**Hand-over after the visit: palletizing arm with bag gripper**

The customer runs bag-emptying stations at feed and pigment plants. It owns the stations and pays for every repair. It wants about 300 arms a year, each with a gripper, to lift full bags off pallets, hold them over the hopper and drop the empties.

- **Load and reach:** 180 kg at the tool flange, gripper included, at 3.1 m from the vertical axis. The load stays level everywhere.
- **Bags:** paper or woven plastic, 20 to 50 kg, up to 900 x 550 mm, lying flat and close together. The hopper's knives slit them underneath; the arm then shakes them at up to 2 g. Empties are scrap, but must not stay on the gripper. No bag may fall if power or air fails.
- **Pace:** 400 bags an hour, with pallet and hopper a quarter turn apart.
- **Room:** pallets may stand anywhere round the arm, so it needs half a turn each way. With a bag, it must swing past posts 1.5 m from its axis.
- **Mass:** 1.5 t at most with gripper, for the site's fork truck.
- **Floor:** the station's steel plate has eight M20 threads, at (±346, ±290) and (±290, ±346) mm from the vertical axis.
- **Tools:** the flange follows ISO 9409-1-160-6-M10, for the customer's other grippers.
- **Supply:** 400 V from a cabinet outside the fence; air at 0.5 to 0.7 MPa.
- **Surroundings:** indoors, with heavy, non-explosive dust.
- **Repair:** the customer's fitters change motors and worn arm parts on site, with no press. Afterwards the arm must find its zero again without new teaching, and it must not lose its position when switched off.
- **Cost:** 28,000 euros to make, without the cabinet.

Processes and suppliers are open.

# The design

## What a 50 kg bag at 3.1 m asks for

The rated load weighs 180 × 9.81 = 1,766 N. A 50 kg bag shaken at 2 g pulls with 981 N, or with 1,472 N if the 2 g come on top of its weight. The gripper should weigh about 50 kg, so gripper and bag use some 100 kg of the rating. The rest is for other tools. Shaken at 2 g, gripper and bag together pull with 1,962 N, or likewise 2,943 N, for moments, which the drives must cover with their peak torque.

## Which arm, which grip

| Question | Chosen | Rejected, and why |
|---|---|---|
| Arm | jointed, 1,300 + 1,350 mm | A fixed 3.1 m boom cannot pass posts at 1.5 m |
| Level load | two parallelograms | A fifth drive of the flange drive's size adds 20 kg at the wrist, plus a motor, reducer and servo drive to pay for |
| Shoulder relief | nitrogen cylinder | A counterweight for the same 4.3 kN m at 0.4 m weighs 4,300 / (9.81 × 0.4) = 1.1 t |
| Links | ductile iron castings | Weldments need many plates and stress relief before the same machining; aluminium costs more per kilogram and is less than half as stiff |
| Grip | curved needles | Suction draws dust and loses its hold on a slit bag; forks cannot get under bags that lie close together |

The cost aim decides the second and fourth rows.

With 160° between the arms, the shoulder and wrist pivots are 2,610 mm apart. The shoulder stands 290 mm ahead of the waist axis and the flange 220 mm ahead of the wrist pivot. Reach is 290 + 2,610 + 220 = 3,120 mm.

## Four driven axes

The parallelograms keep the wrist from turning, so the load acts on the shoulder as if it hung at the wrist pivot: 1,766 N × 2.61 m = 4.6 kN m. The arm's own weight brings this to about 10 kN m, an estimate. At this lean the balancer pushes with about 29 kN at a lever of 149 mm, which takes 4.3 kN m and leaves 5.7.

At the elbow, load and wrist give (180 + 62) kg × 9.81 × 1.35 m = 3.2 kN m, or about 3.6 with the upper arm.

| Axis | Needs | Motor × ratio × 0.85, capped by the reducer: rated / peak | Output screws hold by friction |
|---|---|---|---|
| Waist | acceleration only | 4.9 / 12.25 kN m, ratio 174 | 32 kN m |
| Shoulder | 5.7 kN m | 7.0 / 17.5 kN m, ratio 181 | 24 kN m |
| Elbow | 3.6 kN m | 4.9 / 12.25 kN m, ratio 169 | 15 kN m |
| Flange | about 0.34 kN m to bring gripper and bag, 8 kg m², to 240°/s in 0.1 s | 0.79 / 1.97 kN m, ratio 81 | 2.7 kN m |

The last column assumes 100 kN per M16 screw, 55 kN per M12 and a friction of 0.15. The motors turn at 3,050 to 3,240 rpm at top axis speed, below their limit of 4,500. Each cycloidal reducer contains the bearings that carry its joint. Shoulder and elbow use the same design of pinion.

## Links that level without a motor

The rear link runs from a horn on the turntable to a bell crank at the elbow. The upper link runs on to the wrist. Link and lever would fall in line with the upper arm 39° above level. The controller therefore stops at 20°, and a buffer ring lands at 22°.

Each of the six pivots is a pin held from one side, so the links come off, bell crank first, without unbolting either arm. Two tapered roller bearings stand back to back in one eye, because a single eye must also resist tilting. A lip seal and a screwed cap keep dust out.

## A full turn, with cables inside

A fixed stop at a radius of 325 mm, with a 36 mm dog, a 32 mm post and two 30 mm buffers, costs 128 / 325 rad = 23°. That leaves ±169°. Instead, the turntable's dog swings a lever across to one of two buffers, which stops the waist at ±182°.

Cables rise through the hollow waist reducer and a 510 mm standpipe. They are clamped inside the base and then only at the standpipe's top, so the twist spreads over about 1 m of loose cores and cables. Its seal also shuts dust out of the base. Outside, a conduit climbs the lower arm and crosses the elbow in a high arch. A coiled hose and a looped lead follow the flange.

## Holding and releasing the bag

Two shafts carry two needles each. A sprung plate covers the points, which rest 59 mm above it. Pressed onto a bag, the plate rises 72 mm. The needles then swing 73° and reach 34 mm below it, and their points finish rising at 45°, so the bag hangs in hooks.

The bag and the plate's springs load each needle with about 300 N, or 410 N with the 2 g on top of the weight. With the latter at the very tip, two needles turn their shaft back with 2 × 410 × 0.099 = 81 N m. An 80 mm cylinder at 0.25 MPa gives 1,257 N × 0.106 m = 133 N m.

Pressure is regulated because one needle may hit something hard. At 0.3 MPa its 14 mm root sees about 520 MPa; at 0.7 MPa it would see 1,200. Hardened 420 stainless bears the first with margin.

Six springs push the empty bag off, at first with about 170 N. The valves keep their position without power, and a check valve traps the air. A torn hose beyond it would still drop the bag, so each cylinder has a pilot-operated check valve on the port that shuts its claw. Air from the cylinder's front head opens it through a short pipe, and a hand vent frees the trapped air before repairs.

## Materials and processes at 300 a year

| Pieces | Material | Process |
|---|---|---|
| Base, turntable, horn, arms, links, crank, wrist, stop lever | ductile iron | sand cast, milled and bored |
| Pinions | 16MnCr5 | turned, hobbed, case-hardened, ground |
| Pivot, balancer and stop pins | 42CrMo4 | turned; pivot and balancer pins hardened and ground |
| Caps, cable tube, tool flange | C45 | turned |
| Covers, connector plate, brackets, adapter | S235 | laser-cut, some bent or welded |
| Gaskets | foam | die-cut |
| Gripper beams | 6063-T6 | extruded, sawn |
| Cross plates; spacers and trunnion blocks | 6061-T6 | laser-cut and reamed; milled |
| Claw shafts; levers | 42CrMo4 | ground bar; investment cast |
| Needles | stainless 420 | investment cast, hardened |
| Guide rods; bushes | shaft steel; phosphor bronze | sawn and ground; turned |
| Stripper plate; springs | stainless 304 | laser-cut; coiled |

For iron castings of this size, the volume pays for sand patterns but not for permanent moulds. The castings have 1.2 to 2° of draft on many faces, rounded inside corners and, where they are hollow, openings for their cores. The lower arm has 13 mm walls and the upper arm 8 mm. Motors, reducers, balancer, bearings, air cylinders, valves and sockets are bought.

## Built from the floor up, repaired from outside

1. Anchor the base, then fit the waist reducer, turntable and standpipe.
2. Add the waist motor and shoulder drive, lay the base's cables, and fit the horn, then the lower arm and the uncharged balancer.
3. Hang on the upper arm with its drive, then wrist and links.
4. Charge the balancer, and fit the gripper and the remaining cables.

Bearing cups and seals are pressed into links, bell crank and wrist on the bench, so spares of these are supplied with them fitted. On the arm, a fitter only slides on the outer bearing and tightens a lock nut and a cap. Shoulder and elbow motors take their brakes with them, so each arm first needs a bolt-on strut to hold it, sized for the arm's weight with full load and for the balancer's push. Both struts are missing: their places, sections and threads in the castings are still to be worked out. A gauge pin through two reamed 8 mm holes zeroes shoulder, elbow or waist; the flange has a two-pin gauge. A lithium cell behind its own cover keeps the encoders' turn counts. An AA cell of about 2.4 Ah feeds their 0.3 mA for 8,000 h, or 11 months switched off, and must be changed before then.

## Check against the brief

| Target | Verdict |
|---|---|
| 180 kg at 3.1 m | reach met, 3.12 m at the flange, and 3.11 m with the gripper 150 mm above the floor; drives sufficient on the estimated masses, load to be tested |
| Level load | met by the linkage; accuracy to be tested |
| 20 to 50 kg bags, shaken at 2 g | holding moment sufficient; grip on each bag type to be tested |
| No falling bag; empties released | provided for, also against a torn hose; leakage and release to be tested |
| 400 bags an hour | to be tested; a quarter turn should take about 1.4 s of the 9 s cycle |
| Half a turn each way | met, ±180° |
| Posts at 1.5 m | met, about 1.3 m with the largest bag |
| 1.5 t | met, 1.25 t by estimate |
| Floor threads | met, eight 22 mm holes at (±346, ±290) and (±290, ±346) mm |
| Tool flange | met in threads, dowel hole, recess and outside diameter; 184 mm would be enough for the threads and save about 1 kg, but tools that centre on the outside need the standard's 200 |
| 400 V, 0.5 to 0.7 MPa | met, with 400 V motors and a gripper regulated to 0.25 MPa |
| Dust | sealed joints; to be tested |
| Repair and zeroing on site | missed for the shoulder and elbow motors, for want of the struts; otherwise provided for, times to be tested |
| 28,000 euros | not costed, which must be done from suppliers' prices and machining times before release; served by the passive linkage, iron castings, laser-cut sheet and shared pinion |

These weak spots stay open until their remedies are in place:

- The buffers back up the controller and brakes. They do not absorb a full-speed crash. Safety-rated limits must slow each axis ahead of its buffer to a speed this can absorb. They are missing: the speeds are still to be worked out from each axis's moment of inertia and its buffer's capacity, and the limits may need dearer encoders.
- Without gas in the balancer, the shoulder's 10 kN m exceeds its rated 7. The arm must then not work at full load and reach. The controller spots the loss by the shoulder motor's current and stops the arm. The motor's brake then bears 10,000 / 181 = 55 N m; it holds 72, a margin of 30%, as the 10 kN m is an estimate.
- Shoulder and elbow ranges depend on each other, and the gripper could reach the floor. Only the controller's limits prevent both collisions. The safety-rated limits must therefore also cover the two joined ranges and the gripper's height.
- Several castings have heavy sections behind thin walls, which need risers or chills, to be laid out with the foundry.

The model below has neither the struts with their threads nor encoders chosen for the axis limits. I hold back its release for the struts, the axis limits and the other open points above.

design.py (build123d, millimetres) builds the pieces and their assembly, and ends with product, the parts list, where each made piece names the folder of its shop programs. Its other words: bodies: what moves as one, the first standing still; joins: how the copies of a body hold; joints: a tree, each at 0 in the pose drawn; stops: copies that meet at the end of a range; loops: pins that close a linkage; couples: gears, screws, belts and cables; followers: pushed along until they touch; springs: their two ends; order: each copy with the way it comes from, and how far; show: about six seconds of the product at work; stands: false if it is held, hung or bolted down; mounted: what a wall, door or bench holds; pushed: stays until it is moved on; part_of: the larger machine; yearly: how many are made in a year; spec: the ratings, loads, sizes and flows of such a product; drives: what moves each axis; tools: tool points with their payload; harnesses: wires and cables with their ends, holds and runs, cut to length; tolerances: datums, sizes and fits that matter, by piece. Part 1 of 5:

FILE: design.py
"""Four-axis palletizing arm, 180 kg at 3.1 m, with a needle gripper for bags.

The links are drawn flat: x along the link, y across it, z toward the viewer, who looks along +y of the product.
A name that ends in _Z is such a distance from the arm's middle plane, except on base and gripper, which stand upright, and in a few names of turntable and wrist, where it is a height.
"""
import math
from collections import defaultdict, namedtuple
from contextlib import contextmanager
from functools import cache

from build123d import *


# ---------------------------------------------------------------- machined features
class Level(namedtuple("Level", "z out frame")):
    """A flat face at z of a frame, looking along +z (out = 1) or -z (out = -1)."""

    def at(self, x=0, y=0, lift=0):
        return self.frame * Pos(x, y, self.z + self.out * lift) * Rot(0 if self.out > 0 else 180, 0, 0)


def top(z, frame=Location()):
    return Level(z, 1, frame)


def under(z, frame=Location()):
    return Level(z, -1, frame)


# thread: tapped length; sink: a counterbore's diameter and depth; fit: reamed; above: how far the tool also clears over the face; pitch: if fine
Holes = namedtuple("Holes", "on points d depth thread sink fit above blind pitch", defaults=(0, None, False, 0, False, 0))
# a bored recess; opening: the cored hole in its floor, 0 if it is cut from the solid; edge: its lead-in
Seat = namedtuple("Seat", "on centre d depth opening above edge", defaults=(0, 0, 0.8))
# a round face that is milled flat, and an oblong one
Pad = namedtuple("Pad", "on centre d opening", defaults=(0,))
Land = namedtuple("Land", "on centre length width")
# for a circlip, from the face that it is on downward
Groove = namedtuple("Groove", "on centre d width above")

PITCH = {3: 0.5, 4: 0.7, 5: 0.8, 6: 1, 8: 1.25, 10: 1.5, 12: 1.75, 16: 2, 20: 2.5}
CLEARANCE = {3: 3.4, 4: 4.5, 5: 5.5, 6: 6.6, 8: 9, 10: 11, 12: 13.5, 16: 17.5, 20: 22}
COUNTERBORE = {5: 10, 6: 11, 8: 14, 10: 18, 12: 20, 16: 26}
HEAD = {3: (5.5, 2.5), 4: (7, 3), 5: (8.5, 4), 6: (10, 5), 8: (13, 6), 10: (16, 8), 12: (18, 10), 16: (24, 14), 20: (30, 17)}  # ISO 4762: head, key
DRAFT, BLEND = 1.2, 2.5
RIM = 1  # a faced boss runs out in a cast round of this radius, so that the cutter leaves no sharp edge
TOOLING_HOLE = 8


def tapped(on, points, size, length, above=0):
    return Holes(on, points, size, length + 3 * PITCH[size], length, above=above)


def bolted(on, points, size, depth, sunk=None, above=0):
    return Holes(on, points, CLEARANCE[size], depth, sink=None if sunk is None else (COUNTERBORE[size], sunk), above=above)


def reamed(on, points, d, depth):
    return Holes(on, points, d, depth, fit=True, blind=True)


def grease_ports(on, points, depth, above=0):
    """For taper plugs to DIN 906, M10 x 1"""
    return Holes(on, points, 10, depth, 12, above=above, pitch=1)


def polar(radius, angle, centre=(0, 0)):
    return centre[0] + radius * math.cos(math.radians(angle)), centre[1] + radius * math.sin(math.radians(angle))


def circle_of(count, diameter, centre=(0, 0), start=0):
    return [polar(diameter / 2, start + 360 * k / count, centre) for k in range(count)]


def shifted(point, step, angle=0):
    return polar(step[1], angle + 90, polar(step[0], angle, point))


def corners_of(x, y):
    return [(x, y), (-x, y), (-x, -y), (x, -y)]


def oblong(length, width, radius=0, centre=(0, 0)):
    return [(*shifted(centre, c), radius) for c in corners_of(length / 2, width / 2)]


SIDE = Plane.XZ.location  # the frame of the flat-drawn links
AXIS = (0, 0)

# ---------------------------------------------------------------- skeleton
SHOULDER = (-290, 650)
LOWER_ARM, LOWER_ANGLE = 1300, 61
UPPER_ARM, UPPER_ANGLE = 1350, -7
WRIST_AHEAD, FLANGE_DROP = 220, 200
REAR_LEVER, FRONT_LEVER = (370, 200), (-306, 250)  # short sides of the two parallelograms
ELBOW = polar(LOWER_ARM, LOWER_ANGLE, SHOULDER)
WRIST = polar(-UPPER_ARM, UPPER_ANGLE, ELBOW)
HORN_PIVOT = shifted(SHOULDER, REAR_LEVER)
BALANCER_PIN, BALANCER_FOOT, BALANCER_Z = (40, 159), (327, 505), 214  # in line with the shoulder when the arm is upright
LEAN_BACK, LEAN_FORWARD = 45, 95
ELBOW_SHUT, ELBOW_OPEN = 20, 160  # angle between the arms
UPPER_RISE, WAIST_SWING = 20, 180  # the upper arm above the level; the waist each way
OVERRUN = 2  # the buffers stand this many degrees beyond the controller's limits
BUFFER, BUFFER_STUD = (50, 30), (10, 14)
MASTERING_HOLE = 8  # a gauge pin through two such holes zeroes an axis

# ---------------------------------------------------------------- bought drives
# flanges and shafts to the usual servo standard: 180 frame 114.3 / 200 with 35 x 65, 130 frame 110 / 145 with 22 x 55
Motor = namedtuple("Motor", "frame flange stator brake encoder cap spigot circle screw shaft stub key rotor plug")
MAIN_MOTOR = Motor(180, 20, 190, 46, 50, 92, 114.3, 200, 12, 35, 65, 10, 96, 40)
ELBOW_MOTOR = MAIN_MOTOR._replace(stator=160, plug=23)  # the same frame with a shorter stack
WRIST_MOTOR = Motor(130, 12, 105, 38, 40, 76, 110, 145, 8, 22, 55, 6, 64, 23)
CORD, GROOVE_DEPTH, GROOVE_WIDTH = 2, 1.5, 2.8  # O-rings are squeezed by a quarter, and fill three quarters of the groove
MOTOR_SPIGOT, MOTOR_LAND = 5, 0.65  # length of the spigot; radius of the flange's corners, as a share of the frame
# z from the case's mounting face toward the output; stand: how far the motor's face lies behind it
Reducer = namedtuple("Reducer", "outside spigot flange output carrier screw screws circle out_screw out_points module wheel width pins stand dowel")
SHOULDER_BOLTS = tuple(polar(r, 22 + 120 * k + a) for k in range(3) for r, a in ((120, -16), (120, 0), (120, 16), (88, -11), (88, 11)))
SHOULDER_REDUCER = Reducer(390, 330, 49, 90, 280, 12, 24, 360, 16, SHOULDER_BOLTS, 2, 54, 14, 60, 112, polar(110, 82))
ELBOW_REDUCER = Reducer(325, 280, 30, 85, 236, 12, 16, 303, 12, tuple(circle_of(18, 200)), 2, 54, 14, 56, 112, (-75, 0))
WRIST_REDUCER = Reducer(190, 156, 22, 50, 130, 8, 16, 174, 12, tuple(circle_of(9, 72, start=20)), 1.25, 45, 10, 32, 97, (50, 0))
REDUCER_SPIGOT, GEAR_GAP, PINION_TEETH, BACKLASH = 10, 1, 18, 0.16
WAIST_OUTSIDE, WAIST_SPIGOT, WAIST_CARRIER, WAIST_CIRCLE = 500, 450, 416, 476
WAIST_FLANGE, WAIST_OUTPUT, WAIST_BELOW, WAIST_POCKET = 39, 65, 58, 19  # heights about the base's top face
WAIST_PINION, CENTRE_WHEEL, CENTRE_PINION, WAIST_PINS = 32, 128, 72, 58  # teeth at module 2
WAIST_MOTOR_ANGLE = 60
WAIST_MOTOR = polar(WAIST_PINION + CENTRE_WHEEL, WAIST_MOTOR_ANGLE)
WAIST_BOLTS = [polar(178, 120 * k + a) for k in range(3) for a in (-18, -6, 6, 18)]
WAIST_DOWEL, OUTPUT_DOWEL = polar(178, -30), 24  # a 10 mm diamond pin of this length clocks each link on its reducer
# The spigot alone centres the link: the pin's head bears on two narrow lands, and lets its hole lie 0.23 nearer to the axis or further out
DIAMOND_SHANK, DIAMOND_HEAD, DIAMOND_LAND, DIAMOND_WAIST = 10.01, 9.92, 1.5, 7  # 10 m6, over the lands, their width, across the relieved sides
TUBE_OUTSIDE, TUBE_BORE, TUBE_FLANGE, TUBE_LENGTH = 100, 84, 136, 220
TUBE_GROOVES = (40, 157)  # for the O-rings in the carrier and in the turntable
TUBE_SCREWS = bolted(under(-8), circle_of(6, 120), 6, 8)
CENTRE_BEARING = (100, 125, 13)  # 61820
# The standpipe carries the cables 800 mm up the waist's axis before they are held, and its seal shuts the base against dust
STANDPIPE, CABLE_SEAL = (100.8, 108, 510), (31, 40)  # bore, outside, length; bore and length
STANDPIPE_SCREWS = [Holes(top(STANDPIPE[1] / 2, Pos(0, 0, 36) * Rot(0, 0, a) * Rot(0, 90, 0)), [AXIS], 5, 5, 5) for a in (0, 120, 240)]
DRAIN_AT, DRAIN_PIPE = Pos(0, 215, -31) * Rot(-90, 0, 0), (14, 40)  # the waist reducer's lower grease port, and the pipe that leads it outside

# ---------------------------------------------------------------- passive pivots
Circlip = namedtuple("Circlip", "bore groove thick wide")  # DIN 472
CIRCLIP_PLAY, CUP_PRESS = 0.15, 0.04
# z from the face of the link that holds the pin. Bearings 32008 X and 32012 X stand back to back, so that one eye bears an overhung load.
# Their cups are pressed in with the wide faces against a circlip, and a lock nut GUK8 or GUK12 sets the preload
Pivot = namedtuple("Pivot", "name bore outside width cup race cage clip eye collar spigot nut nut_height pitch screw circle length grip")
LINK_PIVOT = Pivot("Link", 40, 68, 19, 14.5, 57, 63, Circlip(68, 71, 2.5, 6.1), 56, 50, 23, 56, 12.3, 1.5, 8, 32, 40, 28)
LONG_PIVOT = LINK_PIVOT._replace(name="Long link", spigot=72)
MAIN_PIVOT = Pivot("Main", 60, 95, 23, 17.5, 80.5, 88, Circlip(95, 98.5, 3, 8.6), 64, 75, 24, 80, 13.4, 2, 12, 48, 50, 32)
PIVOT_GAP, BEARING_START, SEAL_WIDTH, CAP_SPIGOT, CAP_FLANGE = 3, 13, 7, 4, 13
LINK_EYE, MAIN_EYE = LINK_PIVOT.eye, MAIN_PIVOT.eye


def bearing_end(p):
    return BEARING_START + 2 * p.width + p.clip.thick


Cap = namedtuple("Cap", "name pivot outside circle")
LINK_CAP, WRIST_CAP = Cap("Link cap", LINK_PIVOT, 100, 84), Cap("Wrist cap", MAIN_PIVOT, 126, 111)
CRANK_CAP = Cap("Crank cap", MAIN_PIVOT, 148, 132)


def eye_cuts(cap, on, centre, boss):
    """Both faces of a bearing eye, the seats for cups and seal, the circlip's groove and the cap's threads, from the cap's side."""
    p = cap.pivot
    down = lambda depth: on._replace(z=on.z - on.out * depth)
    cored, back, clip = p.outside - 8, down(p.eye)._replace(out=-on.out), PIVOT_GAP + p.eye - bearing_end(p) + p.width
    return [Pad(on, centre, boss, p.outside), Pad(back, centre, boss, p.outside),
            Seat(on, centre, p.outside - CUP_PRESS, p.eye - SEAL_WIDTH - 1, cored), Seat(back, centre, p.outside - CUP_PRESS, SEAL_WIDTH + 2, cored),
            Groove(down(clip), centre, p.clip.groove, p.clip.thick + CIRCLIP_PLAY, clip), tapped(on, circle_of(6, cap.circle, centre), 5, 12)]


def host_cuts(p, on, centre, boss, thick):
    """The face and blind seat for a pivot pin, and the ring of screws that draw it in from behind."""
    back = Level(on.z - on.out * thick, -on.out, on.frame)
    return [Pad(on, centre, boss, p.collar), Seat(on, centre, p.collar, p.spigot),
            bolted(back, circle_of(6, p.circle, centre), p.screw, thick - p.spigot, thick - p.spigot - p.grip)]


def drive_cuts(r, motor, on, centre, land):
    """A reducer's face and spigot seat and, behind them, its motor's face, spigot seat and threads."""
    back = Level(on.z - on.out * r.stand, -on.out, on.frame)
    return [Pad(on, centre, land, r.spigot), Seat(on, centre, r.spigot, REDUCER_SPIGOT + 1, r.spigot - 12),
            Pad(back, centre, round(2 * MOTOR_LAND * motor.frame) + 6, motor.spigot), Seat(back, centre, motor.spigot, MOTOR_SPIGOT + 1, motor.spigot - 20),
            tapped(back, circle_of(4, motor.circle, centre, 45), motor.screw, 2 * motor.screw)]


# ---------------------------------------------------------------- conduit clamps and sockets
Clamp = namedtuple("Clamp", "name bore height span")
LARGE_CLAMP, SMALL_CLAMP, CLAMP_WIDTH = Clamp("Conduit clamp", 38, 54, 54), Clamp("Small conduit clamp", 30, 42, 44), 30
# heavy-duty housings of sizes 16B and 24B: lengths of the flange, between the screws, of the body and of the panel's cut-out
Socket = namedtuple("Socket", "flange span body window")
SIZE_16, SIZE_24, SOCKET_WIDTH = Socket(113, 103, 93, 86), Socket(140, 130, 120, 112), Socket(43, 32, 43, 35)
SOCKET_FLANGE, SOCKET_HEIGHT, INSERT_DEPTH = 4, 27, 14
BULKHEAD_HOLE = 16.5
THIN, MEDIUM, THICK = 3.04, 4.76, 6.35  # stock sheet


def socket_screws(size):
    return corners_of(size.span / 2, SOCKET_WIDTH.span / 2)


def across(clamp, centre, angle=90):
    return circle_of(2, clamp.span, centre, angle)


# ---------------------------------------------------------------- base
FOOT_HALF, FOOT_CORNER, FOOT_PAD, FOOT_RELIEF, FOOT_TOP = 370, 62, 225, 10, 40
BASE_TOP, NECK_RADIUS = 247, 251
BASE_CONE = [(0, 30), (328, 30), (322, 48), (NECK_RADIUS + 1.5, 180, 30), (NECK_RADIUS, BASE_TOP), (0, BASE_TOP)]
BASE_ROOM = [(0, -5), (302, -5), (300, 44, 20), (231, 176, 20), (219, 206), (219, BASE_TOP + 5), (0, BASE_TOP + 5)]
BOX_REAR, BOX_TOP, BOX_LEAN, BOX_HALF, BOX_NECK, BOX_WALL = 478, 210, 11, 268, 200, 14
SIDE_BLOCK = [(-203, 120, 8), (203, 120, 8), (203, 294, 14), (-203, 294, 14)]
SIDE_BLOCK_TOP = 162
# The waist's stop: a dog under the turntable swings a lever over against one of two buffers, so that the waist has its full turn and no more.
STOP_PIVOT, STOP_PAD_Z, STOP_HORN_TOP, STOP_ROOF = (392, 0), 218, 266, 185
STOP_LEVER, STOP_HUB = (105, 32, 68), 68  # reach, width, height
STOP_PIN = (40, 38, 45, 56)  # pressed end and its length, journal, head
DOG_RADIUS, DOG_SIZE, DOG_BOTTOM = 325, (56, 36), 266
DOG_AT_STOP = polar(DOG_RADIUS, WAIST_SWING + OVERRUN - 180)
STOP_SWING = math.degrees(sum(math.asin(side / math.dist(DOG_AT_STOP, STOP_PIVOT)) for side in (DOG_AT_STOP[1], (DOG_SIZE[1] + STOP_LEVER[1]) / 2)))
STOP_HORNS = [Pos(*STOP_PIVOT) * Rot(0, 0, 180 + way * STOP_SWING) * Pos(64, way * (STOP_LEVER[1] / 2 + BUFFER[1])) * Rot(0, 0, 90 * way) for way in (-1, 1)]
HORN_SIZE, STOP_BUFFER_Z = (54, 60), 240
STOP_SEATS = [horn * Pos(0, 0, STOP_BUFFER_Z) * Rot(0, DRAFT - 90, 0) for horn in STOP_HORNS]
WAIST_MARK, MARK_POST_TOP = polar(300, 30), 262  # the waist is mastered at 0
ZERO_TABS = (188, 204)  # cast pointers under the turntable's rim; the first stands over a drilled mark in the base's neck
PANEL = Pos(BOX_REAR, 0, FOOT_RELIEF) * Rot(0, -BOX_LEAN, 0) * Plane.YZ.location * Pos(0, 102)  # middle of the box's rear face
PANEL_SIZE, PANEL_WINDOW = (440, 170), (390, 120)
GASKET, GASKET_GAP, GASKET_SPACER = 6, 4, 10  # closed-cell foam, drawn unsqueezed; spacers round the screws let it give a third
BATTERY_LID, BATTERY_WINDOW, BATTERY_SCREWS = (134, 116), (96, 76), corners_of(55, 46)
BASE_EARTH, EARTH_LUG = Pos(400, -170, 72) * Plane.YZ.location, 18  # on a lug that faces the box's window
PANEL_SCREWS = [(x, y) for x in (-207, -69, 69, 207) for y in (-73, 73)]
POWER_SOCKET, SIGNAL_SOCKET, AIR_INLET, EARTH_SCREW, BOARD_PLACE = (-125, 0), (30, 0), (-50, 25), (-50, -30), (135, 0)
SOCKET_SIZES = {POWER_SOCKET: SIZE_24, SIGNAL_SOCKET: SIZE_16}
BOARD_SIZE, BOARD_HOLES, BOARD_STANDOFF = (90, 70, 1.6), corners_of(40, 30), 12
CELL_PLACE, CELL_PEGS = (-26, -14), [(2.75, 6), (49.25, -6)]  # Keystone 2460 holder
ANCHORS = bolted(top(FOOT_TOP), corners_of(346, 290) + corners_of(290, 346), 20, FOOT_TOP)
LIFTING_EYES = Holes(top(FOOT_TOP), corners_of(300, 300), 20, FOOT_TOP, FOOT_TOP)
BOTTOM_SCREWS = circle_of(8, 628, start=22.5)
BASE_TOOLING = Holes(top(FOOT_TOP), [(-350, -150), (-350, 150), *corners_of(180, 350)], TOOLING_HOLE, FOOT_TOP - FOOT_RELIEF)
HANGER_PLACE, HANGER_DROP = (282, -75), 100  # of the cable clamp under the box's roof
HANGER_SCREWS = bolted(top(BOX_TOP), circle_of(2, 40, HANGER_PLACE), 6, BOX_WALL)
WAIST_CASE_BOLTS = circle_of(24, WAIST_CIRCLE, start=7.5)
STOP_PIN_SEAT = Seat(top(STOP_PAD_Z), STOP_PIVOT, STOP_PIN[0], STOP_PIN[1] + 1)
BASE_SMALL_HOLES = [Holes(top(0, PANEL), PANEL_SCREWS, 6, BOX_WALL, BOX_WALL), HANGER_SCREWS, Holes(top(0, BASE_EARTH), [AXIS], 6, EARTH_LUG, EARTH_LUG),
                    *[Holes(under(-HORN_SIZE[0] - 1, seat), [AXIS], BUFFER_STUD[0], HORN_SIZE[0] + 2, HORN_SIZE[0] + 2) for seat in STOP_SEATS],
                    reamed(top(MARK_POST_TOP), [WAIST_MARK], MASTERING_HOLE, 16),
                    Holes(top(NECK_RADIUS + 1, Pos(0, 0, 230) * Rot(0, 0, ZERO_TABS[0]) * Rot(0, 90, 0)), [AXIS], 6, 5, blind=True),
                    Holes(top(DRAIN_PIPE[1], Pos(0, 0, BASE_TOP) * DRAIN_AT), [AXIS], DRAIN_PIPE[0] + 2, DRAIN_PIPE[1])]
BASE_CUTS = [Pad(top(BASE_TOP), AXIS, 2 * NECK_RADIUS, WAIST_SPIGOT), Seat(top(BASE_TOP), AXIS, WAIST_SPIGOT, REDUCER_SPIGOT + 1, 438),
             *[Land(under(0), c, FOOT_HALF - FOOT_PAD, FOOT_HALF - FOOT_PAD) for c in corners_of(*[(FOOT_HALF + FOOT_PAD) / 2] * 2)],
             tapped(top(BASE_TOP), WAIST_CASE_BOLTS, 12, 25), tapped(under(FOOT_RELIEF), BOTTOM_SCREWS, 6, 12, FOOT_RELIEF), ANCHORS, LIFTING_EYES, BASE_TOOLING,
             Land(top(STOP_PAD_Z), STOP_PIVOT, STOP_HUB, STOP_HUB), STOP_PIN_SEAT, *BASE_SMALL_HOLES]

# ---------------------------------------------------------------- turntable and horn
TABLE_BOTTOM, TABLE_FLOOR, DECK_UNDER, DECK_TOP = 300, 354, 376, 402
TABLE_SEAT = BASE_TOP + WAIST_OUTPUT
WAIST_MOTOR_Z, GEAR_ROOF = TABLE_SEAT + 84, TABLE_SEAT + 29
TABLE_DISH = [(0, TABLE_BOTTOM), (287, TABLE_BOTTOM, 4), (287, 326, 8), (266, 340, 16), (269, DECK_TOP - 1, 5), (0, DECK_TOP - 1)]
TABLE_TUB = [(0, TABLE_FLOOR), (246, TABLE_FLOOR, 12), (250, DECK_TOP + 5), (0, DECK_TOP + 5)]
DECK = [(-318, -56, 10), (-104, -292, 60), (300, -292, 10), (300, -124, 10), (150, -60), (-150, 150), (-318, 130, 20)]
HOUSING_RADIUS, HOUSING_Z = 195, (-34, 35)
PEDESTAL = [(-425, 515), (-385, 482, 60), (-310, 385), (-250, 350), (-68, 350), (-68, 480, 300), (-99, 625)]
PEDESTAL_Z, PEDESTAL_FOOT, MOTOR_BOSS = (HOUSING_Z[0], 31), 25, 244  # as thick as the ring; the radius at its foot
PEDESTAL_RIB = (-165, 480)  # its place and its top
# The pedestal's heel stands on a sole that bridges the gear room, from the screws on one side to those on the other: half its outline, its top
SOLE, SOLE_TOP = [(-150, -76, 15), (-98, -121, 40), (-60, -144, 8)], 384
# The cradle wraps the ring from the deck up to the front buffer: z, x of its rear, of its far and its near front edge, far and near side
CRADLE = [(DECK_UNDER, -286, -328, -330, -140, 62), (430, -292, -357, -374, -114, 79), (478, -310, -388, -432, -82, 84), (522, -345, -428, -512, -44, 85), (570, -380, -458, -536, -8, 85)]
CRADLE_TOP = [(100, 0), (-41, 0, 10), (-33, -20), (-250, -20), (-250, -100), (100, -100)]  # the buffer's seat, blended into the ring
BUFFER_LUG_Z = (-24, 85)
FRONT_RIB = [(-318, 388), (-276, 318), (-250, 318), (-250, 388)]
STOP_LUG, STOP_LUG_Z = [(-345, -45, 8), (-262, -45, 6), (-262, 60, 6), (-345, 60, 8)], (290, 312)
NEAR_CHEEK = [(-128, 380), (-110, 412, 20), (0, 528, 500), (150, 616, 200), (325, 630, 18), (352, 575, 40), (404, 530, 30), (406, 490, 30),
              (337, 443, 20), (326, 392, 30), (285, 366, 40), (110, 363, 10), (60, 380)]
NEAR_CHEEK_Z, FAR_CHEEK_Z = (270, 296), (130, 158)
FAR_CHEEK = [(30, 350), (30, 600, 30), (8, 645), (250, 645), (270, 604, 20), (380, 545, 40), (380, 465, 40), (296, 380), (200, 380), (180, 350)]
HORN_SEAT, HORN_FOOT_X, HORN_FOOT_Z, HORN_FOOT = 655, (-2, 256), (96, 162), 22
HORN_BOLTS = [(x, -z) for x in (13, 240) for z in (112, 146)]
HORN_DOWELS = [(60, -107), (190, -107)]
HORN_WEB = [(38, 670), (207, 670), (140, 815, 30), (100, 850), (36, 850)]
HORN_POCKET = [(116, 690, 6), (176, 690, 6), (108, 795, 5)]
HORN_RIB = [(68, 672), (88, 672), (82, 810), (66, 810)]
HORN_Z, HORN_WEB_Z, LINK_BOSS = (116, 187), (120, 160), 104
# Each eye of the balancer runs on a sealed spherical roller bearing. The pin's step holds its two sleeves against a faced land on the other cheek
EYE_BEARING, EYE_CLIP, BALANCER_EYE, SLEEVE_COLLAR = (50, 90, 28), Circlip(90, 93.5, 3, 7.6), (108, 52), 57
BALANCER_PIN_D, BALANCER_PIN_STEP, BALANCER_PIN_LENGTH, BALANCER_PIN_HEAD, BALANCER_PIN_CIRCLE = 40, 50, 139, (84, 10), 68
BALANCER_GAP, SLEEVE_SPAN = 62, 56  # between the cast cheeks; over the two sleeves
BALANCER_FOOT_Z, BALANCER_PIN_Z = 128, 300  # under the pins' heads
EYE_DEPTH = BALANCER_PIN_Z - BALANCER_Z
CHEEK_SOCKET = (92, 431)
SHOULDER_DOG, SHOULDER_DOG_SIZE, BUFFER_Z = (222, 7), (46, 76), 60
BUFFER_FRAMES = {way: SIDE * Pos(*SHOULDER) * Rot(0, 0, turn) * Pos(SHOULDER_DOG[0], SHOULDER_DOG[1] + way * (SHOULDER_DOG_SIZE[1] / 2 + BUFFER[1]))
                 for turn, way in ((90 + LEAN_FORWARD + OVERRUN, 1), (90 - LEAN_BACK - OVERRUN / 4, -1))}  # at the rear, the horn leaves less room
BUFFER_SEATS = [frame * Pos(0, 0, BUFFER_Z) * Rot(90 * way, 0, 0) for way, frame in BUFFER_FRAMES.items()]
BUFFER_LUG = [(-80, 0), (28, 0, 4), (17, -22, 10), (-45, -64, 4), (-80, -45)]  # for the rear buffer: outward from it, and behind its seat
SHOULDER_MARK = (212, 120)  # radius, and the arm's angle at which it is mastered
TABLE_DRAINS = Holes(top(TABLE_FLOOR), [polar(228, a) for a in (15, 120, 215, 295)], TOOLING_HOLE, TABLE_FLOOR - TABLE_BOTTOM)
TABLE_TOOLING = Holes(under(TABLE_BOTTOM), [polar(279, a) for a in (0, 75, 145, 222)], TOOLING_HOLE, 40)
TABLE_SIDE_TOOLING = Holes(top(PEDESTAL_Z[1], SIDE), [(-100, 520), (-110, 440), (-140, 420), (-215, 425)], TOOLING_HOLE, 65)
CHEEK_FIXINGS = tapped(top(NEAR_CHEEK_Z[1], SIDE), [(208, 564), (250, 564), (365, 532), (365, 490)], 8, 16)  # for the user's fittings


def balancer_pin_cuts(on, centre):
    land = EYE_DEPTH + SLEEVE_SPAN / 2
    return [Seat(on, centre, BALANCER_PIN_STEP, land), Seat(on._replace(z=on.z - on.out * land), centre, BALANCER_PIN_D, BALANCER_PIN_LENGTH + 2 - land, above=land, edge=0),
            tapped(on, circle_of(3, BALANCER_PIN_CIRCLE, centre), 6, 12)]


SHOULDER_CASE_BOLTS = bolted(under(HOUSING_Z[0], SIDE), circle_of(SHOULDER_REDUCER.screws, SHOULDER_REDUCER.circle, SHOULDER, 7.5), 12, 69, 9)
TABLE_BOLTS, TABLE_WASHER = Holes(top(TABLE_FLOOR), WAIST_BOLTS, CLEARANCE[16], TABLE_FLOOR - TABLE_SEAT, sink=(32, 2)), (17, 30, 4)  # spot-faced
TABLE_BOLT_SEALS = TABLE_BOLTS._replace(on=under(TABLE_SEAT), sink=(24, GROOVE_DEPTH))  # an O-ring round each bolt keeps the grease in
TABLE_PLUGS = [grease_ports(top(TABLE_FLOOR), [(105, -40), (-25, -112)], 20), grease_ports(under(HOUSING_Z[0], SIDE), circle_of(2, 266, SHOULDER, 90), 46)]
TABLE_CUTS = [Seat(under(TABLE_BOTTOM), AXIS, WAIST_CARRIER, TABLE_SEAT - TABLE_BOTTOM, 276), Pad(under(GEAR_ROOF - 2), AXIS, 116, TUBE_OUTSIDE),
              Seat(under(GEAR_ROOF - 2), AXIS, TUBE_OUTSIDE, TABLE_FLOOR - GEAR_ROOF + 3, 92),
              Pad(top(WAIST_MOTOR_Z), WAIST_MOTOR, 236, 90), Seat(top(WAIST_MOTOR_Z), WAIST_MOTOR, MAIN_MOTOR.spigot, MOTOR_SPIGOT + 1, 76),
              tapped(top(WAIST_MOTOR_Z), circle_of(4, MAIN_MOTOR.circle, WAIST_MOTOR, WAIST_MOTOR_ANGLE + 45), 12, 24),
              *drive_cuts(SHOULDER_REDUCER, MAIN_MOTOR, top(HOUSING_Z[1], SIDE), SHOULDER, 2 * HOUSING_RADIUS),
              Land(top(HORN_SEAT), (sum(HORN_FOOT_X) / 2, -sum(HORN_FOOT_Z) / 2), 258, 66), tapped(top(HORN_SEAT), HORN_BOLTS, 12, 23),
              reamed(top(HORN_SEAT), HORN_DOWELS, 10, 16), Land(under(BALANCER_FOOT_Z, SIDE), BALANCER_FOOT, 94, 94),
              *balancer_pin_cuts(under(BALANCER_FOOT_Z, SIDE), BALANCER_FOOT), SHOULDER_CASE_BOLTS, TABLE_BOLT_SEALS, *TABLE_PLUGS,
              bolted(top(NEAR_CHEEK_Z[1], SIDE), [shifted(CHEEK_SOCKET, c) for c in socket_screws(SIZE_16)], 4, NEAR_CHEEK_Z[1] - NEAR_CHEEK_Z[0]),
              Pad(under(TABLE_BOTTOM), AXIS, WAIST_OUTSIDE + 2, WAIST_CARRIER),  # passes over the heads of the reducer's screws
              *[tapped(top(0, seat), [AXIS], BUFFER_STUD[0], BUFFER_STUD[1] + 3) for seat in BUFFER_SEATS],
              reamed(under(TABLE_SEAT), [WAIST_DOWEL], 10, OUTPUT_DOWEL / 2 + 2), Holes(under(TABLE_BOTTOM), [WAIST_MARK], MASTERING_HOLE, 24, fit=True),
              Holes(top(PEDESTAL_Z[1], SIDE), [polar(*SHOULDER_MARK, SHOULDER)], MASTERING_HOLE, 40, fit=True),
              CHEEK_FIXINGS, TABLE_DRAINS, TABLE_TOOLING, TABLE_SIDE_TOOLING]

# ---------------------------------------------------------------- lower arm
LOWER_PARTING, LOWER_WALL = 205, 13
# x, rear and front face, far and near side, chamfer
LOWER_ROWS = [(100, -62, 226, 95, 333, 6), (210, -76, 190, 95, 333, 18), (330, -58, 176, 97, 330, 34), (470, -56, 171, 100, 325, 40), (640, -74, 164, 106, 314, 40),
              (820, -88, 159, 120, 297, 38), (1000, -100, 156, 135, 276, 32), (1150, -122, 155, 139, 268, 26), (1300, -144, 146, 142, 258, 24)]
HUB_Z, FORK_Z, LOBE_Z, HEAD_Z, HEAD_RADIUS = (88, 162), (162, 282), (92, 337), (135, 231), 160
HUB_RADIUS, HUB_TAIL = 175, [(-70, -150), (10, -182, 40), (32, -222, 6), (72, -210, 6), (84, -150)]
LOBE = [(-50, 250, 88), (-48, 50, 170), (60, -58, 150), (215, -72, 10), (205, 165, 10), (130, 224, 100)]
FORK_RADIUS, FORK_SWING = 58, (-67, 177)  # the directions that the balancer takes, seen from the arm
FORK_BLEND = 30  # in the fork's corners, clear of the balancer's eye
FORK_GUSSET, FORK_GUSSET_Y = [(100, 90), (380, 90), (220, 215, 40), (100, 215)], (-90, -32)  # in x and z; it leads the rear wall into the hub
BOLT_WINDOW = [(100, 112, 12), (38, 72, 12), (46, 28, 30), (122, -22, 12), (138, 42, 60)]
WINDOW_RECESS = [(100, 122, 6), (142, 116, 8), (170, 20, 90), (128, -40, 8), (100, 0)]
LOBE_POCKET = [(-14, 181, 8), (88, 172, 8), (88, 212, 8), (8, 218, 8)]
CORE_HOLE, CORE_HOLES_FAR = (650, 40), [(400, 55), (900, 32)]  # the far ones
LOWER_CLAMPS = [(258, 30, 343), (1040, 0, 290)]  # x, y and the pad's height
STRAP = (150, 70, 100)  # the plate under each clamp: length, width, reach of its third screw
LOWER_STRAP_SCREWS = [[*across(LARGE_CLAMP, (x, y)), (x + way * STRAP[2], y)] for (x, y, z), way in zip(LOWER_CLAMPS, (1, -1))]
CRANK_HOST_Z, ELBOW_AT = 272, (LOWER_ARM, 0)
SHOULDER_OUTPUT = HOUSING_Z[1] + SHOULDER_REDUCER.output
ELBOW_MOUNT = 88
ELBOW_MARK = (185, 75)  # radius, and the angle between the arms at which the elbow is mastered
ELBOW_OUTPUT = ELBOW_MOUNT + ELBOW_REDUCER.output
HUB_BOLTS = bolted(top(HUB_Z[1]), SHOULDER_BOLTS, 16, HUB_Z[1] - SHOULDER_OUTPUT, 17, LOBE_Z[1] - HUB_Z[1])
HEAD_BOLTS = bolted(top(HEAD_Z[1]), [shifted(ELBOW_AT, p) for p in ELBOW_REDUCER.out_points], 12, HEAD_Z[1] - ELBOW_OUTPUT, 13)
HUB_COVER_SCREWS = [polar(158, a) for a in (150, 195, 240, 285)]
LOWER_FIXING = Holes(top(302), [(780, -50)], 8, 17, 17)  # for the user's fittings
LOWER_TOOLING = [Holes(top(LOBE_Z[1]), [(345, 50), (985, 0)], TOOLING_HOLE, 245, above=8), Holes(top(HUB_Z[1]), circle_of(4, 316, start=172)[:2], TOOLING_HOLE, 74),
                 Holes(top(HEAD_Z[1]), [polar(140, -32, ELBOW_AT)], TOOLING_HOLE, 96)]  # under the straps, the hub cover and the bell crank
LOWER_CUTS = [Seat(under(HUB_Z[0]), AXIS, SHOULDER_REDUCER.carrier, SHOULDER_OUTPUT - HUB_Z[0], 60),
              Seat(under(HEAD_Z[0]), ELBOW_AT, ELBOW_REDUCER.carrier, ELBOW_OUTPUT - HEAD_Z[0], 110),
              *host_cuts(MAIN_PIVOT, top(CRANK_HOST_Z), ELBOW_AT, 150, CRANK_HOST_Z - ELBOW_OUTPUT),
              Seat(top(LOBE_Z[1]), BALANCER_PIN, BALANCER_PIN_HEAD[0] + 2, LOBE_Z[1] - BALANCER_PIN_Z), *balancer_pin_cuts(top(BALANCER_PIN_Z), BALANCER_PIN),
              reamed(under(SHOULDER_OUTPUT), [SHOULDER_REDUCER.dowel], 10, OUTPUT_DOWEL / 2 + 2),
              reamed(under(ELBOW_OUTPUT), [shifted(ELBOW_AT, ELBOW_REDUCER.dowel)], 10, OUTPUT_DOWEL / 2 + 2),
              reamed(under(HOUSING_Z[1]), [(SHOULDER_MARK[0], 0)], MASTERING_HOLE, 16),
              reamed(under(HEAD_Z[0]), [(LOWER_ARM + ELBOW_MARK[0], 0)], MASTERING_HOLE, 16),
              HUB_BOLTS, HEAD_BOLTS, tapped(top(HUB_Z[1]), HUB_COVER_SCREWS, 6, 12), LOWER_FIXING, *LOWER_TOOLING,
              *[tapped(top(z), points, 6, 13) for (x, y, z), points in zip(LOWER_CLAMPS, LOWER_STRAP_SCREWS)]]

# ---------------------------------------------------------------- upper arm (its tip lies at -x)
UPPER_PARTING, UPPER_WALL, TIP = 0, 8, (-UPPER_ARM, 0)
# x, underside, lower edge of the near side, top, far and near side
UPPER_ROWS = [(-1350, -76, -70, 50, -24, 56), (-1190, -55, -44, 70, -28, 58), (-1000, -50, -28, 96, -35, 63), (-750, -58, -27, 127, -45, 70),
              (-500, -76, -33, 149, -53, 76), (-280, -114, -52, 162, -57, 79), (-130, -152, -90, 165, -57, 79), (0, -164, -120, 165, -57, 79)]
BARREL_RADIUS, BARREL_Z, TIP_Z, MAIN_BOSS = 168, (-60, ELBOW_MOUNT), (-27, 61), 132
TIP_NOSE = [(-1378, -90, 8), (-1255, -56), (-1300, -20), (-1378, -30)]
ARM_LUG = [(-293, -48, 6), (-192, -48, 6), (-192, 52, 10), (-293, 52, 10)]
ARM_LUG_Z, ARM_PAD, ARM_PAD_X = 130, (84, 42, 24), -243
ARM_PAD_SEAT = Pos(ARM_PAD_X, ARM_LUG[0][1], 60) * Rot(90 - DRAFT, 0, 0) * Pos(0, 47)
ELBOW_DOG, ELBOW_DOG_Z = (ARM_PAD_X, ARM_LUG[0][1] - ARM_PAD[2] - 17), (90, 142)  # where the lower arm's dog stands when it meets the pad
ARM_PAD_SCREWS = bolted(top(ARM_PAD[2]), circle_of(2, 56), 6, ARM_PAD[2], ARM_PAD[2] - 6)
# A buffer ring behind the upper link's eye lands on this ledge 17 degrees before link and lever would fall in line
RISE_RING, RING_STRETCH, STUB_FOOT = (32, 56, 36), 1, (70, 8)  # bore, outside, length; how much thicker its stub is; the boss under the stub
RISE_STOP = shifted(AXIS, FRONT_LEVER, UPPER_RISE + OVERRUN)
RISE_LEDGE = oblong(96, 20, 5, shifted(RISE_STOP, (0, -RISE_RING[1] / 2 - 9.5)))
HATCH, HATCH_SIZE, HATCH_WINDOW, HATCH_Z = (-372, 18), (136, 88), (96, 52), 82
HATCH_SCREWS = corners_of(58, 34)
UPPER_CORE_HOLES = [(-700, 36), (-1120, 12)]
UPPER_CLAMPS = [(LARGE_CLAMP, -190, 116, -64, -50), (SMALL_CLAMP, -880, 28, -48, 90)]  # x, y, pad, direction of its screws
UPPER_TOOLING = Holes(top(80), [(-1362, -74), (-372, 54), (-228, 6)], TOOLING_HOLE, 142, above=40)
UPPER_PLUGS = [grease_ports(top(BARREL_RADIUS - 1, Pos(0, 0, 62) * Rot(0, 0, a) * Rot(0, 90, 0)), [AXIS], 36, 2) for a in (45, -45)]
UPPER_CUTS = [*drive_cuts(ELBOW_REDUCER, MAIN_MOTOR, top(ELBOW_MOUNT), AXIS, 2 * BARREL_RADIUS - 4),
              tapped(top(ELBOW_MOUNT), circle_of(ELBOW_REDUCER.screws, ELBOW_REDUCER.circle, start=180 / ELBOW_REDUCER.screws), 12, 24),
              *host_cuts(MAIN_PIVOT, top(TIP_Z[1]), TIP, MAIN_BOSS, TIP_Z[1] - TIP_Z[0]),
              Holes(top(HATCH_Z), [shifted(HATCH, p) for p in HATCH_SCREWS], 6, 17, 17), tapped(top(0, ARM_PAD_SEAT), ARM_PAD_SCREWS.points, 6, 13),
              Holes(top(ELBOW_MOUNT - 4), [polar(*ELBOW_MARK)], MASTERING_HOLE, ELBOW_MOUNT - 4 - UPPER_PARTING, fit=True),
              *[Holes(under(z), across(c, (x, y), a), 6, 22, 22) for c, x, y, z, a in UPPER_CLAMPS], *UPPER_PLUGS, UPPER_TOOLING]

# ---------------------------------------------------------------- levelling links and bell crank
REAR_EYE_Z = (HORN_Z[1] + PIVOT_GAP, HORN_Z[1] + PIVOT_GAP + LINK_EYE)
REAR_BOW, REAR_WIDTH, REAR_BAR_Z, PANEL_DEPTH = 100, 74, (196, 240), 15
REAR_PANELS, REAR_BOSSES = [(0.11, 0.44), (0.55, 0.88)], (0.07, 0.495, 0.925)  # as shares of the bow's length
REAR_ARC = Edge.make_three_point_arc((0, 0), (LOWER_ARM / 2, -REAR_BOW), ELBOW_AT)
REAR_TOOLING = Holes(top(REAR_BAR_Z[1] + 3), [(round((REAR_ARC @ t).X), round((REAR_ARC @ t).Y)) for t in REAR_BOSSES], TOOLING_HOLE, 50)
REAR_CUTS = [*eye_cuts(LINK_CAP, top(REAR_EYE_Z[1]), AXIS, LINK_BOSS), *eye_cuts(LINK_CAP, under(REAR_EYE_Z[0]), ELBOW_AT, LINK_BOSS), REAR_TOOLING]
LINK_EYE_Z, LINK_END_Z, LINK_BAR_Z, LINK_WIDTH = (145, 145 + LINK_EYE), (145, 205), (164, 192), 66
LINK_BOSSES = (-85, -388, -987, -1265)
LINK_TOOLING = Holes(top(LINK_BAR_Z[1] + 3), [(x, 0) for x in LINK_BOSSES], TOOLING_HOLE, 46)
LINK_CUTS = [*eye_cuts(LINK_CAP, under(LINK_EYE_Z[0]), AXIS, LINK_BOSS),
             *host_cuts(LINK_PIVOT, under(LINK_END_Z[0]), TIP, LINK_BOSS + 6, LINK_END_Z[1] - LINK_END_Z[0]), LINK_TOOLING]
CRANK_Z, CRANK_BOSS_Z, CRANK_HUB = (277, 317), 322, 168
CRANK_EYE_Z = (CRANK_HOST_Z + PIVOT_GAP, CRANK_HOST_Z + PIVOT_GAP + MAIN_EYE)
CRANK_FRONT_Z, CRANK_REAR_Z = LINK_EYE_Z[1] + PIVOT_GAP, REAR_EYE_Z[1] + PIVOT_GAP
CRANK_PLATE = [(-281, 285), (-105, 150, 400), (150, 172, 600), (356, 242), (388, 163), (180, 92, 350), (55, -50), (-48, -58), (-185, 100, 700), (-335, 217)]
CRANK_PANEL = [(70, 132, 8), (170, 154, 600), (300, 202, 8), (314, 158, 8), (172, 110, 300), (100, 42, 8)]
CRANK_WINDOW = (118, 78, 138, 26)  # radius, from and to which angle, width
CRANK_CLAMP = (-222, 200)
CRANK_BRACKET_SCREWS = circle_of(2, 40, CRANK_CLAMP, -38)
CRANK_TOOLING = Holes(top(CRANK_Z[1]), [(-165, 135), (250, 162)], TOOLING_HOLE, 40)
CRANK_CUTS = [*eye_cuts(CRANK_CAP, top(CRANK_EYE_Z[1]), AXIS, CRANK_HUB),
              *host_cuts(LONG_PIVOT, under(CRANK_FRONT_Z), FRONT_LEVER, LINK_BOSS, CRANK_BOSS_Z - CRANK_FRONT_Z),
              *host_cuts(LINK_PIVOT, under(CRANK_REAR_Z), REAR_LEVER, LINK_BOSS + 6, CRANK_BOSS_Z - CRANK_REAR_Z),
              tapped(top(CRANK_Z[1]), CRANK_BRACKET_SCREWS, 8, 16), CRANK_TOOLING]
HORN_TOOLING = Holes(top(HORN_WEB_Z[1], SIDE), [(52, 694), (54, 786), (114, 770), (160, 700)], TOOLING_HOLE, 40)
HORN_SCREWS = bolted(top(HORN_SEAT + HORN_FOOT), HORN_BOLTS, 12, HORN_FOOT, 1)
HORN_CUTS = [*host_cuts(LINK_PIVOT, top(HORN_Z[1], SIDE), HORN_PIVOT, LINK_BOSS, HORN_Z[1] - HORN_Z[0]),
             Land(under(HORN_SEAT), (sum(HORN_FOOT_X) / 2, -sum(HORN_FOOT_Z) / 2), 258, 66), HORN_SCREWS,
             Holes(under(HORN_SEAT), HORN_DOWELS, 10, HORN_FOOT, fit=True), HORN_TOOLING]

# ---------------------------------------------------------------- wrist (origin on its pivot)
POT = Pos(-WRIST_AHEAD, 0) * Rot(-90, 0, 0)  # axis 4, upright
POT_RADIUS, POT_WALL, POT_BOTTOM, POT_TOP, POT_NECK = 118, 8, -76, 205, 98
FLANGE_THICK = 28
WRIST_MOUNT = FLANGE_THICK + WRIST_REDUCER.output - FLANGE_DROP
WRIST_MOTOR_Z, POT_FLOOR = WRIST_MOUNT + WRIST_REDUCER.stand, -63
FLANGE_MARK = Rot(0, 0, 60) * Rot(0, 90, 0)  # a gauge with two pins zeroes the flange against the wrist's neck
WRIST_PLATE = [(-228, -74), (0, -62), (-10, 52), (-110, 92, 250), (-200, 165, 200), (-268, 260), (-330, 215), (-232, 95, 160)]
WRIST_WINDOW = [(-193, 96, 6), (-193, -6, 10), (-72, -10, 5), (-72, 4, 5)]
WRIST_PLATE_Z = (92, 119)
# Behind the plate a rib runs from the eye into the motor's boss: its outline from above; its underside, its top inside the pot and outside it
WRIST_RIB, WRIST_RIB_Y = [(50, -108), (210, -108), (210, -70), (126, -70, 30), (80, 20), (50, 20)], (-55, -31, -15)
POT_RIM = [(-130, 84), (-40, 84, 100), (52, 122, 30), (62, 160, 50), (87, 188), (89, POT_TOP), (130, POT_TOP), (130, 260), (-130, 260)]  # z and y: the wall rises into the lever on the near side
WRIST_EYE_Z = (TIP_Z[1] + PIVOT_GAP, TIP_Z[1] + PIVOT_GAP + MAIN_EYE)
LEVER_EYE_Z, LEVER_BOSS = (LINK_END_Z[0] - PIVOT_GAP - LINK_EYE, LINK_END_Z[0] - PIVOT_GAP), LINK_BOSS + 12
POT_OPENING = [(27, -125), (150, -125), (150, 150), (-75, 150), (-75, 60), (27, -60)]  # seen from above
WRIST_SHELF = [(-40, 60), (100, 20, 10), (100, 172, 14), (20, 172, 14)]
WRIST_CLAMP, SHELF_TOP = (70, 135), -58
OUTLET_PAD = POT * Rot(0, 0, 150) * Pos(POT_RADIUS + 4, 0, -10) * Plane.YZ.location * Rot(0, 0, 90)
OUTLET_SCREWS = [(-18, 0), (18, 0)]
WRIST_FIXINGS = tapped(top(WRIST_PLATE_Z[1]), [(x, y) for x in (-184, -116) for y in (-26, -45)], 6, 18)  # for the user's fittings
LEVER_TOOLING = Holes(top(WRIST_PLATE_Z[1]), [(-170, 112), (-84, 42), (-84, -40)], TOOLING_HOLE, 54)
SHELF_TOOLING = Holes(top(SHELF_TOP, POT), [(35, 155), (88, 100)], TOOLING_HOLE, 18)
POT_DRAINS = Holes(top(POT_FLOOR, POT), [polar(102.5, a) for a in (20, 100, 180)], 6, 26, above=4)
WRIST_PLUGS = [grease_ports(top(POT_NECK, POT * Pos(0, 0, -95) * Rot(0, 0, a) * Rot(0, 90, 0)), [AXIS], 32, 2) for a in (0, 135)]
WRIST_CUTS = [*drive_cuts(WRIST_REDUCER, WRIST_MOTOR, under(WRIST_MOUNT, POT), AXIS, WRIST_REDUCER.outside),
              *eye_cuts(WRIST_CAP, top(WRIST_EYE_Z[1]), AXIS, MAIN_BOSS), *eye_cuts(LINK_CAP, under(LEVER_EYE_Z[0]), FRONT_LEVER, LEVER_BOSS),
              tapped(under(WRIST_MOUNT, POT), circle_of(WRIST_REDUCER.screws, WRIST_REDUCER.circle, start=180 / WRIST_REDUCER.screws), 8, 16), WRIST_FIXINGS,
              Holes(top(SHELF_TOP, POT), across(SMALL_CLAMP, WRIST_CLAMP), 6, 18, 18), Holes(top(0, OUTLET_PAD), OUTLET_SCREWS, 6, 17, 17),
              reamed(top(POT_NECK, POT * Pos(0, 0, -94) * FLANGE_MARK), [AXIS], MASTERING_HOLE, 12), *WRIST_PLUGS, POT_DRAINS, LEVER_TOOLING, SHELF_TOOLING]

# ---------------------------------------------------------------- tool flange: threads, dowel hole, recess and outside to ISO 9409-1-160-6-M10
FLANGE_OUTSIDE, FLANGE_CIRCLE, FLANGE_RECESS, FLANGE_PILOT = 200, 160, (100, 8), (26, 4)
FLANGE_BOLTS = bolted(under(FLANGE_RECESS[1]), WRIST_REDUCER.out_points, 12, FLANGE_THICK - FLANGE_RECESS[1], 12)
TOOL_BOLTS, TOOL_DOWEL = circle_of(6, FLANGE_CIRCLE, start=30), polar(FLANGE_CIRCLE / 2, 0)
TOOL_THREADS = Holes(under(0), TOOL_BOLTS, 10, FLANGE_THICK, FLANGE_THICK)
FLANGE_MARKS = [reamed(top(FLANGE_THICK), [WRIST_REDUCER.dowel], 10, OUTPUT_DOWEL / 2 + 2),
                reamed(top(FLANGE_OUTSIDE / 2, Pos(0, 0, FLANGE_THICK / 2) * FLANGE_MARK), [AXIS], MASTERING_HOLE, 12)]
FLANGE_CUTS = [FLANGE_BOLTS, TOOL_THREADS, reamed(under(0), [TOOL_DOWEL], 10, 12), *FLANGE_MARKS]
GUARD_RING = (WRIST_REDUCER.spigot + 0.2, WRIST_REDUCER.outside - 2, 16)  # comes off after the tool flange, to bare the reducer's screws
RING_SCREWS = [Holes(top(GUARD_RING[1] / 2, Pos(0, 0, GUARD_RING[2] / 2) * Rot(0, 0, a) * SIDE), [AXIS], 6, 17, 17) for a in (-45, 45)]
PILOT_SPIGOT = 25  # of the disc that centres the adapter in the flange's recess

# ---------------------------------------------------------------- gripper (origin in the middle of the flange's face)
BEAM_X, BEAM_TOP, BEAM_LENGTH, BEAM_MODULE = 153, -188, 832, 40
BEAM_UNDER, FRAME_HALF = BEAM_TOP - 2 * BEAM_MODULE, BEAM_X + BEAM_MODULE / 2
SLOT = [(4.1, 0), (4.1, 4.5), (10, 4.5), (10, 7), (4, 13)]  # half of an 8 mm slot: width and depth
ADAPTER_HALF, ADAPTER_DEPTH, ADAPTER_BEND, SIDE_HEIGHT = 110, 76, 10, 270
SIDE_BOLTS = [(y, BEAM_TOP - BEAM_MODULE * k) for y in (-85, 85) for k in (0.5, 1.5)]
HOSE_HOLE = (70, -160, 30)  # y, z, diameter
CROSS_THICK, CROSS_Y, MIDDLE_WIDTH, CROSS_NOTCH = 9.53, (304, 416), 80, (27, 372)
CROSS_BOLTS = [(x, y) for x in (-BEAM_X, BEAM_X) for y in (325, 395)]
MIDDLE_BOLTS = corners_of(BEAM_X, 22)
ROD_X, ROD_Y, ROD_D, BUSH_D, BUSH_SPIGOT, BUSH_LENGTH = 84, 385, 16, 26, 22, 46
BUSH_LAND, BUSH_RELIEF = (16.5, 16), 18.5  # a short, loose land lets six rods slide though their plates are only screwed on

STRIPPER_SIZE, STRIPPER_THICK, STRIPPER_TOP, STRIPPER_TRAVEL = (292, 810), 2.28, -515, 72
STRIPPER_SLOTS, SLOT_SIZE = corners_of(58, 218) + corners_of(115, 218), (256, 24)
SPRING_OUTSIDE, SPRING_WIRE, SPRING_COILS, SPRING_FREE = 23, 1.6, 24, 230
SPRING_FITTED = BEAM_UNDER - CROSS_THICK - BUSH_LENGTH - STRIPPER_TOP
CLAW_Y, SPACER, PILLOW_HEIGHT, PILLOW_FOOT, PILLOW_SPAN = 212, (40, 160, 28), 36.5, 16, 105  # pillow block UCP205
CLAW_Z = BEAM_UNDER - SPACER[2] - PILLOW_HEIGHT
PILLOW_BOLTS, PILLOW_SLOT, PILLOW_WASHER = circle_of(2, PILLOW_SPAN, start=90), (19, 13), 4
SHAFT_D, SHAFT_LENGTH, CLAW_HUB, CLAW_HUB_WIDTH = 25, 360, 42, 22
NEEDLE_X, NEEDLE_RADIUS, NEEDLE_D, NEEDLE_SPOKE, NEEDLE_FROM, NEEDLE_TO = (-58, 115), 140, 14, 16, 10, -62
LEVER, LEVER_ANGLE, CLEVIS_PIN = 135, 30, 12
CYLINDER_Y, CLEVIS_Z = polar(LEVER, LEVER_ANGLE, (CLAW_Y, CLAW_Z))
TRUNNION_Z, TRUNNION_D, TRUNNION_X, TRUNNION_BLOCK = -198, 16, 57.5, (44, 20, 88)
CYLINDER_BORE, CYLINDER_OUTSIDE, CYLINDER_LENGTH, STROKE, PISTON = 80, 92, 215, 160, 25
PISTON_OUT, REED_LENGTH = 20, 30  # the piston's face from the trunnions with the claw shut, and the switch that is centred on its magnet there
TRUNNION_SCREWS = circle_of(2, 24, start=90)
VALVE_PLACE, VALVE_SIZE = (58, -42), (92, 64, 44)
VALVE_SCREWS = circle_of(2, 78)
HOSE, HOSE_BORE, COIL_RADIUS = 8, 5, 24
UPPER_COIL, LOWER_COIL = [(-200, 62, 160), (-200, 62, 97)], [(-270, 11, -12), (-270, 50, -88), (-270, 89, -12)]  # the lines that the spiral hose winds round
ADAPTER_CUTS = [bolted(top(0), TOOL_BOLTS, 10, THICK), Holes(top(0), [TOOL_DOWEL], 10, THICK, fit=True), Holes(top(0), [AXIS], PILOT_SPIGOT, THICK, fit=True)]
SPACER_CUTS = [bolted(top(SPACER[2]), PILLOW_BOLTS, 8, SPACER[2])]
TRUNNION_CUTS = [Holes(top(TRUNNION_BLOCK[1] / 2, Plane.YZ.location), [(0, TRUNNION_Z - BEAM_UNDER)], TRUNNION_D + 2, TRUNNION_BLOCK[1], fit=True),
                 tapped(under(0), TRUNNION_SCREWS, 8, 18)]

# ---------------------------------------------------------------- bent brackets: a foot in the xy plane and a leg that rises at y = reach
Angle = namedtuple("Angle", "thick width heel reach height foot_holes leg_holes")  # holes: x, y or height, diameter, tapped
CABLE_HANGER = Angle(THICK, 76, 14, -HANGER_PLACE[1] - SMALL_CLAMP.height / 2, 150, [(x - HANGER_PLACE[0], 0, 6, True) for x, y in HANGER_SCREWS.points],
                     [(0, HANGER_DROP + y, 6, True) for x, y in across(SMALL_CLAMP, AXIS)])
CRANK_BRACKET = Angle(THICK, 64, 14, 68, 90, [(x, 0, 9, False) for x in (-20, 20)], [(0, 52 + y, 6, True) for x, y in across(LARGE_CLAMP, AXIS)])
OUTLET_AIR, OUTLET_SIGNAL = (12, 98), (-18, 58)
OUTLET_BRACKET = Angle(MEDIUM, 70, 16, 36, 120, [(x, y, 6.6, False) for x, y in OUTLET_SCREWS], [(*OUTLET_AIR, BULKHEAD_HOLE, False), (*OUTLET_SIGNAL, BULKHEAD_HOLE, False)])


# ================================================================ shapes that many pieces use
def contour(points):
    """A closed wire through (x, y) or (x, y, corner radius)."""
    stops = []
    for before, here, after in zip(points[-1:] + points[:-1], points, points[1:] + points[:1]):
        p = Vector(*here[:2])
        if len(here) < 3 or not here[2]:
            stops.append([p])
            continue
        u, v = (Vector(*before[:2]) - p).normalized(), (Vector(*after[:2]) - p).normalized()
        half = math.acos(u.dot(v)) / 2
        run, rise = here[2] / math.tan(half), here[2] / math.sin(half) - here[2]
        stops.append([p + u * run, p + (u + v).normalized() * rise, p + v * run])
    edges = []
    for here, after in zip(stops, stops[1:] + stops[:1]):
        edges += [Edge.make_three_point_arc(*here)] if len(here) == 3 else []
        edges += [Edge.make_line(here[-1], after[0])] if (here[-1] - after[0]).length > 1e-6 else []
    return Wire(edges)


def outline(points):
    face = Face(contour(list(points)))
    return face if face.normal_at().Z > 0 else Face(contour(list(points)[::-1]))


def turned(profile, centre=AXIS):
    """A body of revolution from (radius, z) or (radius, z, corner radius)."""
    with BuildPart() as body:
        with BuildSketch(Plane.XZ):
            add(outline(profile))
        revolve(axis=Axis.Z)
    return Pos(*centre) * body.part if centre != AXIS else body.part


def inset(points, step):
    """The same outline, step further in."""
    flat = [Vector(*p[:2]) for p in points]
    turn = math.copysign(1, sum(a.cross(b).Z for a, b in zip(flat, flat[1:] + flat[:1])))
    inner = []
    for before, here, after, point in zip(flat[-1:] + flat[:-1], flat, flat[1:] + flat[:1], points):
        m, n = (Vector(0, 0, turn).cross(way.normalized()) for way in (here - before, after - here))
        moved = here + (m + n) * (step / (1 + m.dot(n)))
        radius = point[2] - step * math.copysign(1, turn * m.cross(n).Z) if len(point) > 2 and point[2] else 0
        inner.append((moved.X, moved.Y, radius))
    return inner


def slab(shape, z0, z1, parting=None, edge=0):
    """A cast plate from z0 to z1 with draft away from the parting, and rounded edges. shape: an outline, or what gives a wire for each inset."""
    wire = shape if callable(shape) else lambda step: contour(inset(shape, step))
    parting = (z0 + z1) / 2 if parting is None else min(max(parting, z0), z1)
    with BuildPart() as body:
        for z in {z0, z1} - {parting}:
            half = Solid.make_loft([Pos(0, 0, parting) * wire(0), Pos(0, 0, z) * wire(abs(z - parting) * math.tan(math.radians(DRAFT)))], ruled=True)
            add(half.fillet(edge, half.faces().sort_by(Axis.Z)[-1 if z > parting else 0].edges()) if edge else half)
    return body.part


def prism(points, z0, z1, edge=0):
    with BuildPart() as body:
        with BuildSketch(Plane.XY.offset(z0)):
            add(outline(points))
        extrude(amount=z1 - z0)
        if edge:
            fillet(body.edges().filter_by(Plane.XY), edge)
    return body.part


def boss(centre, d, z0, z1, parting=None, edges=(0, 0)):
    """A round cast boss with draft away from the parting, where it is d across."""
    parting = (z0 + z1) / 2 if parting is None else min(max(parting, z0), z1)
    r = lambda z: d / 2 - abs(z - parting) * math.tan(math.radians(DRAFT))
    widest = [(d / 2, parting)] if z0 < parting < z1 else []
    return turned([(0, z0), (r(z0), z0, edges[0]), *widest, (r(z1), z1, edges[1]), (0, z1)], centre)


def lofted(sections):
    """A smooth body along x through (x, outline in y and z)."""
    return Solid.make_loft([Plane.YZ.offset(x) * contour(points) for x, points in sections])


def spots(f):
    return f.points if isinstance(f, Holes) else [f.centre]
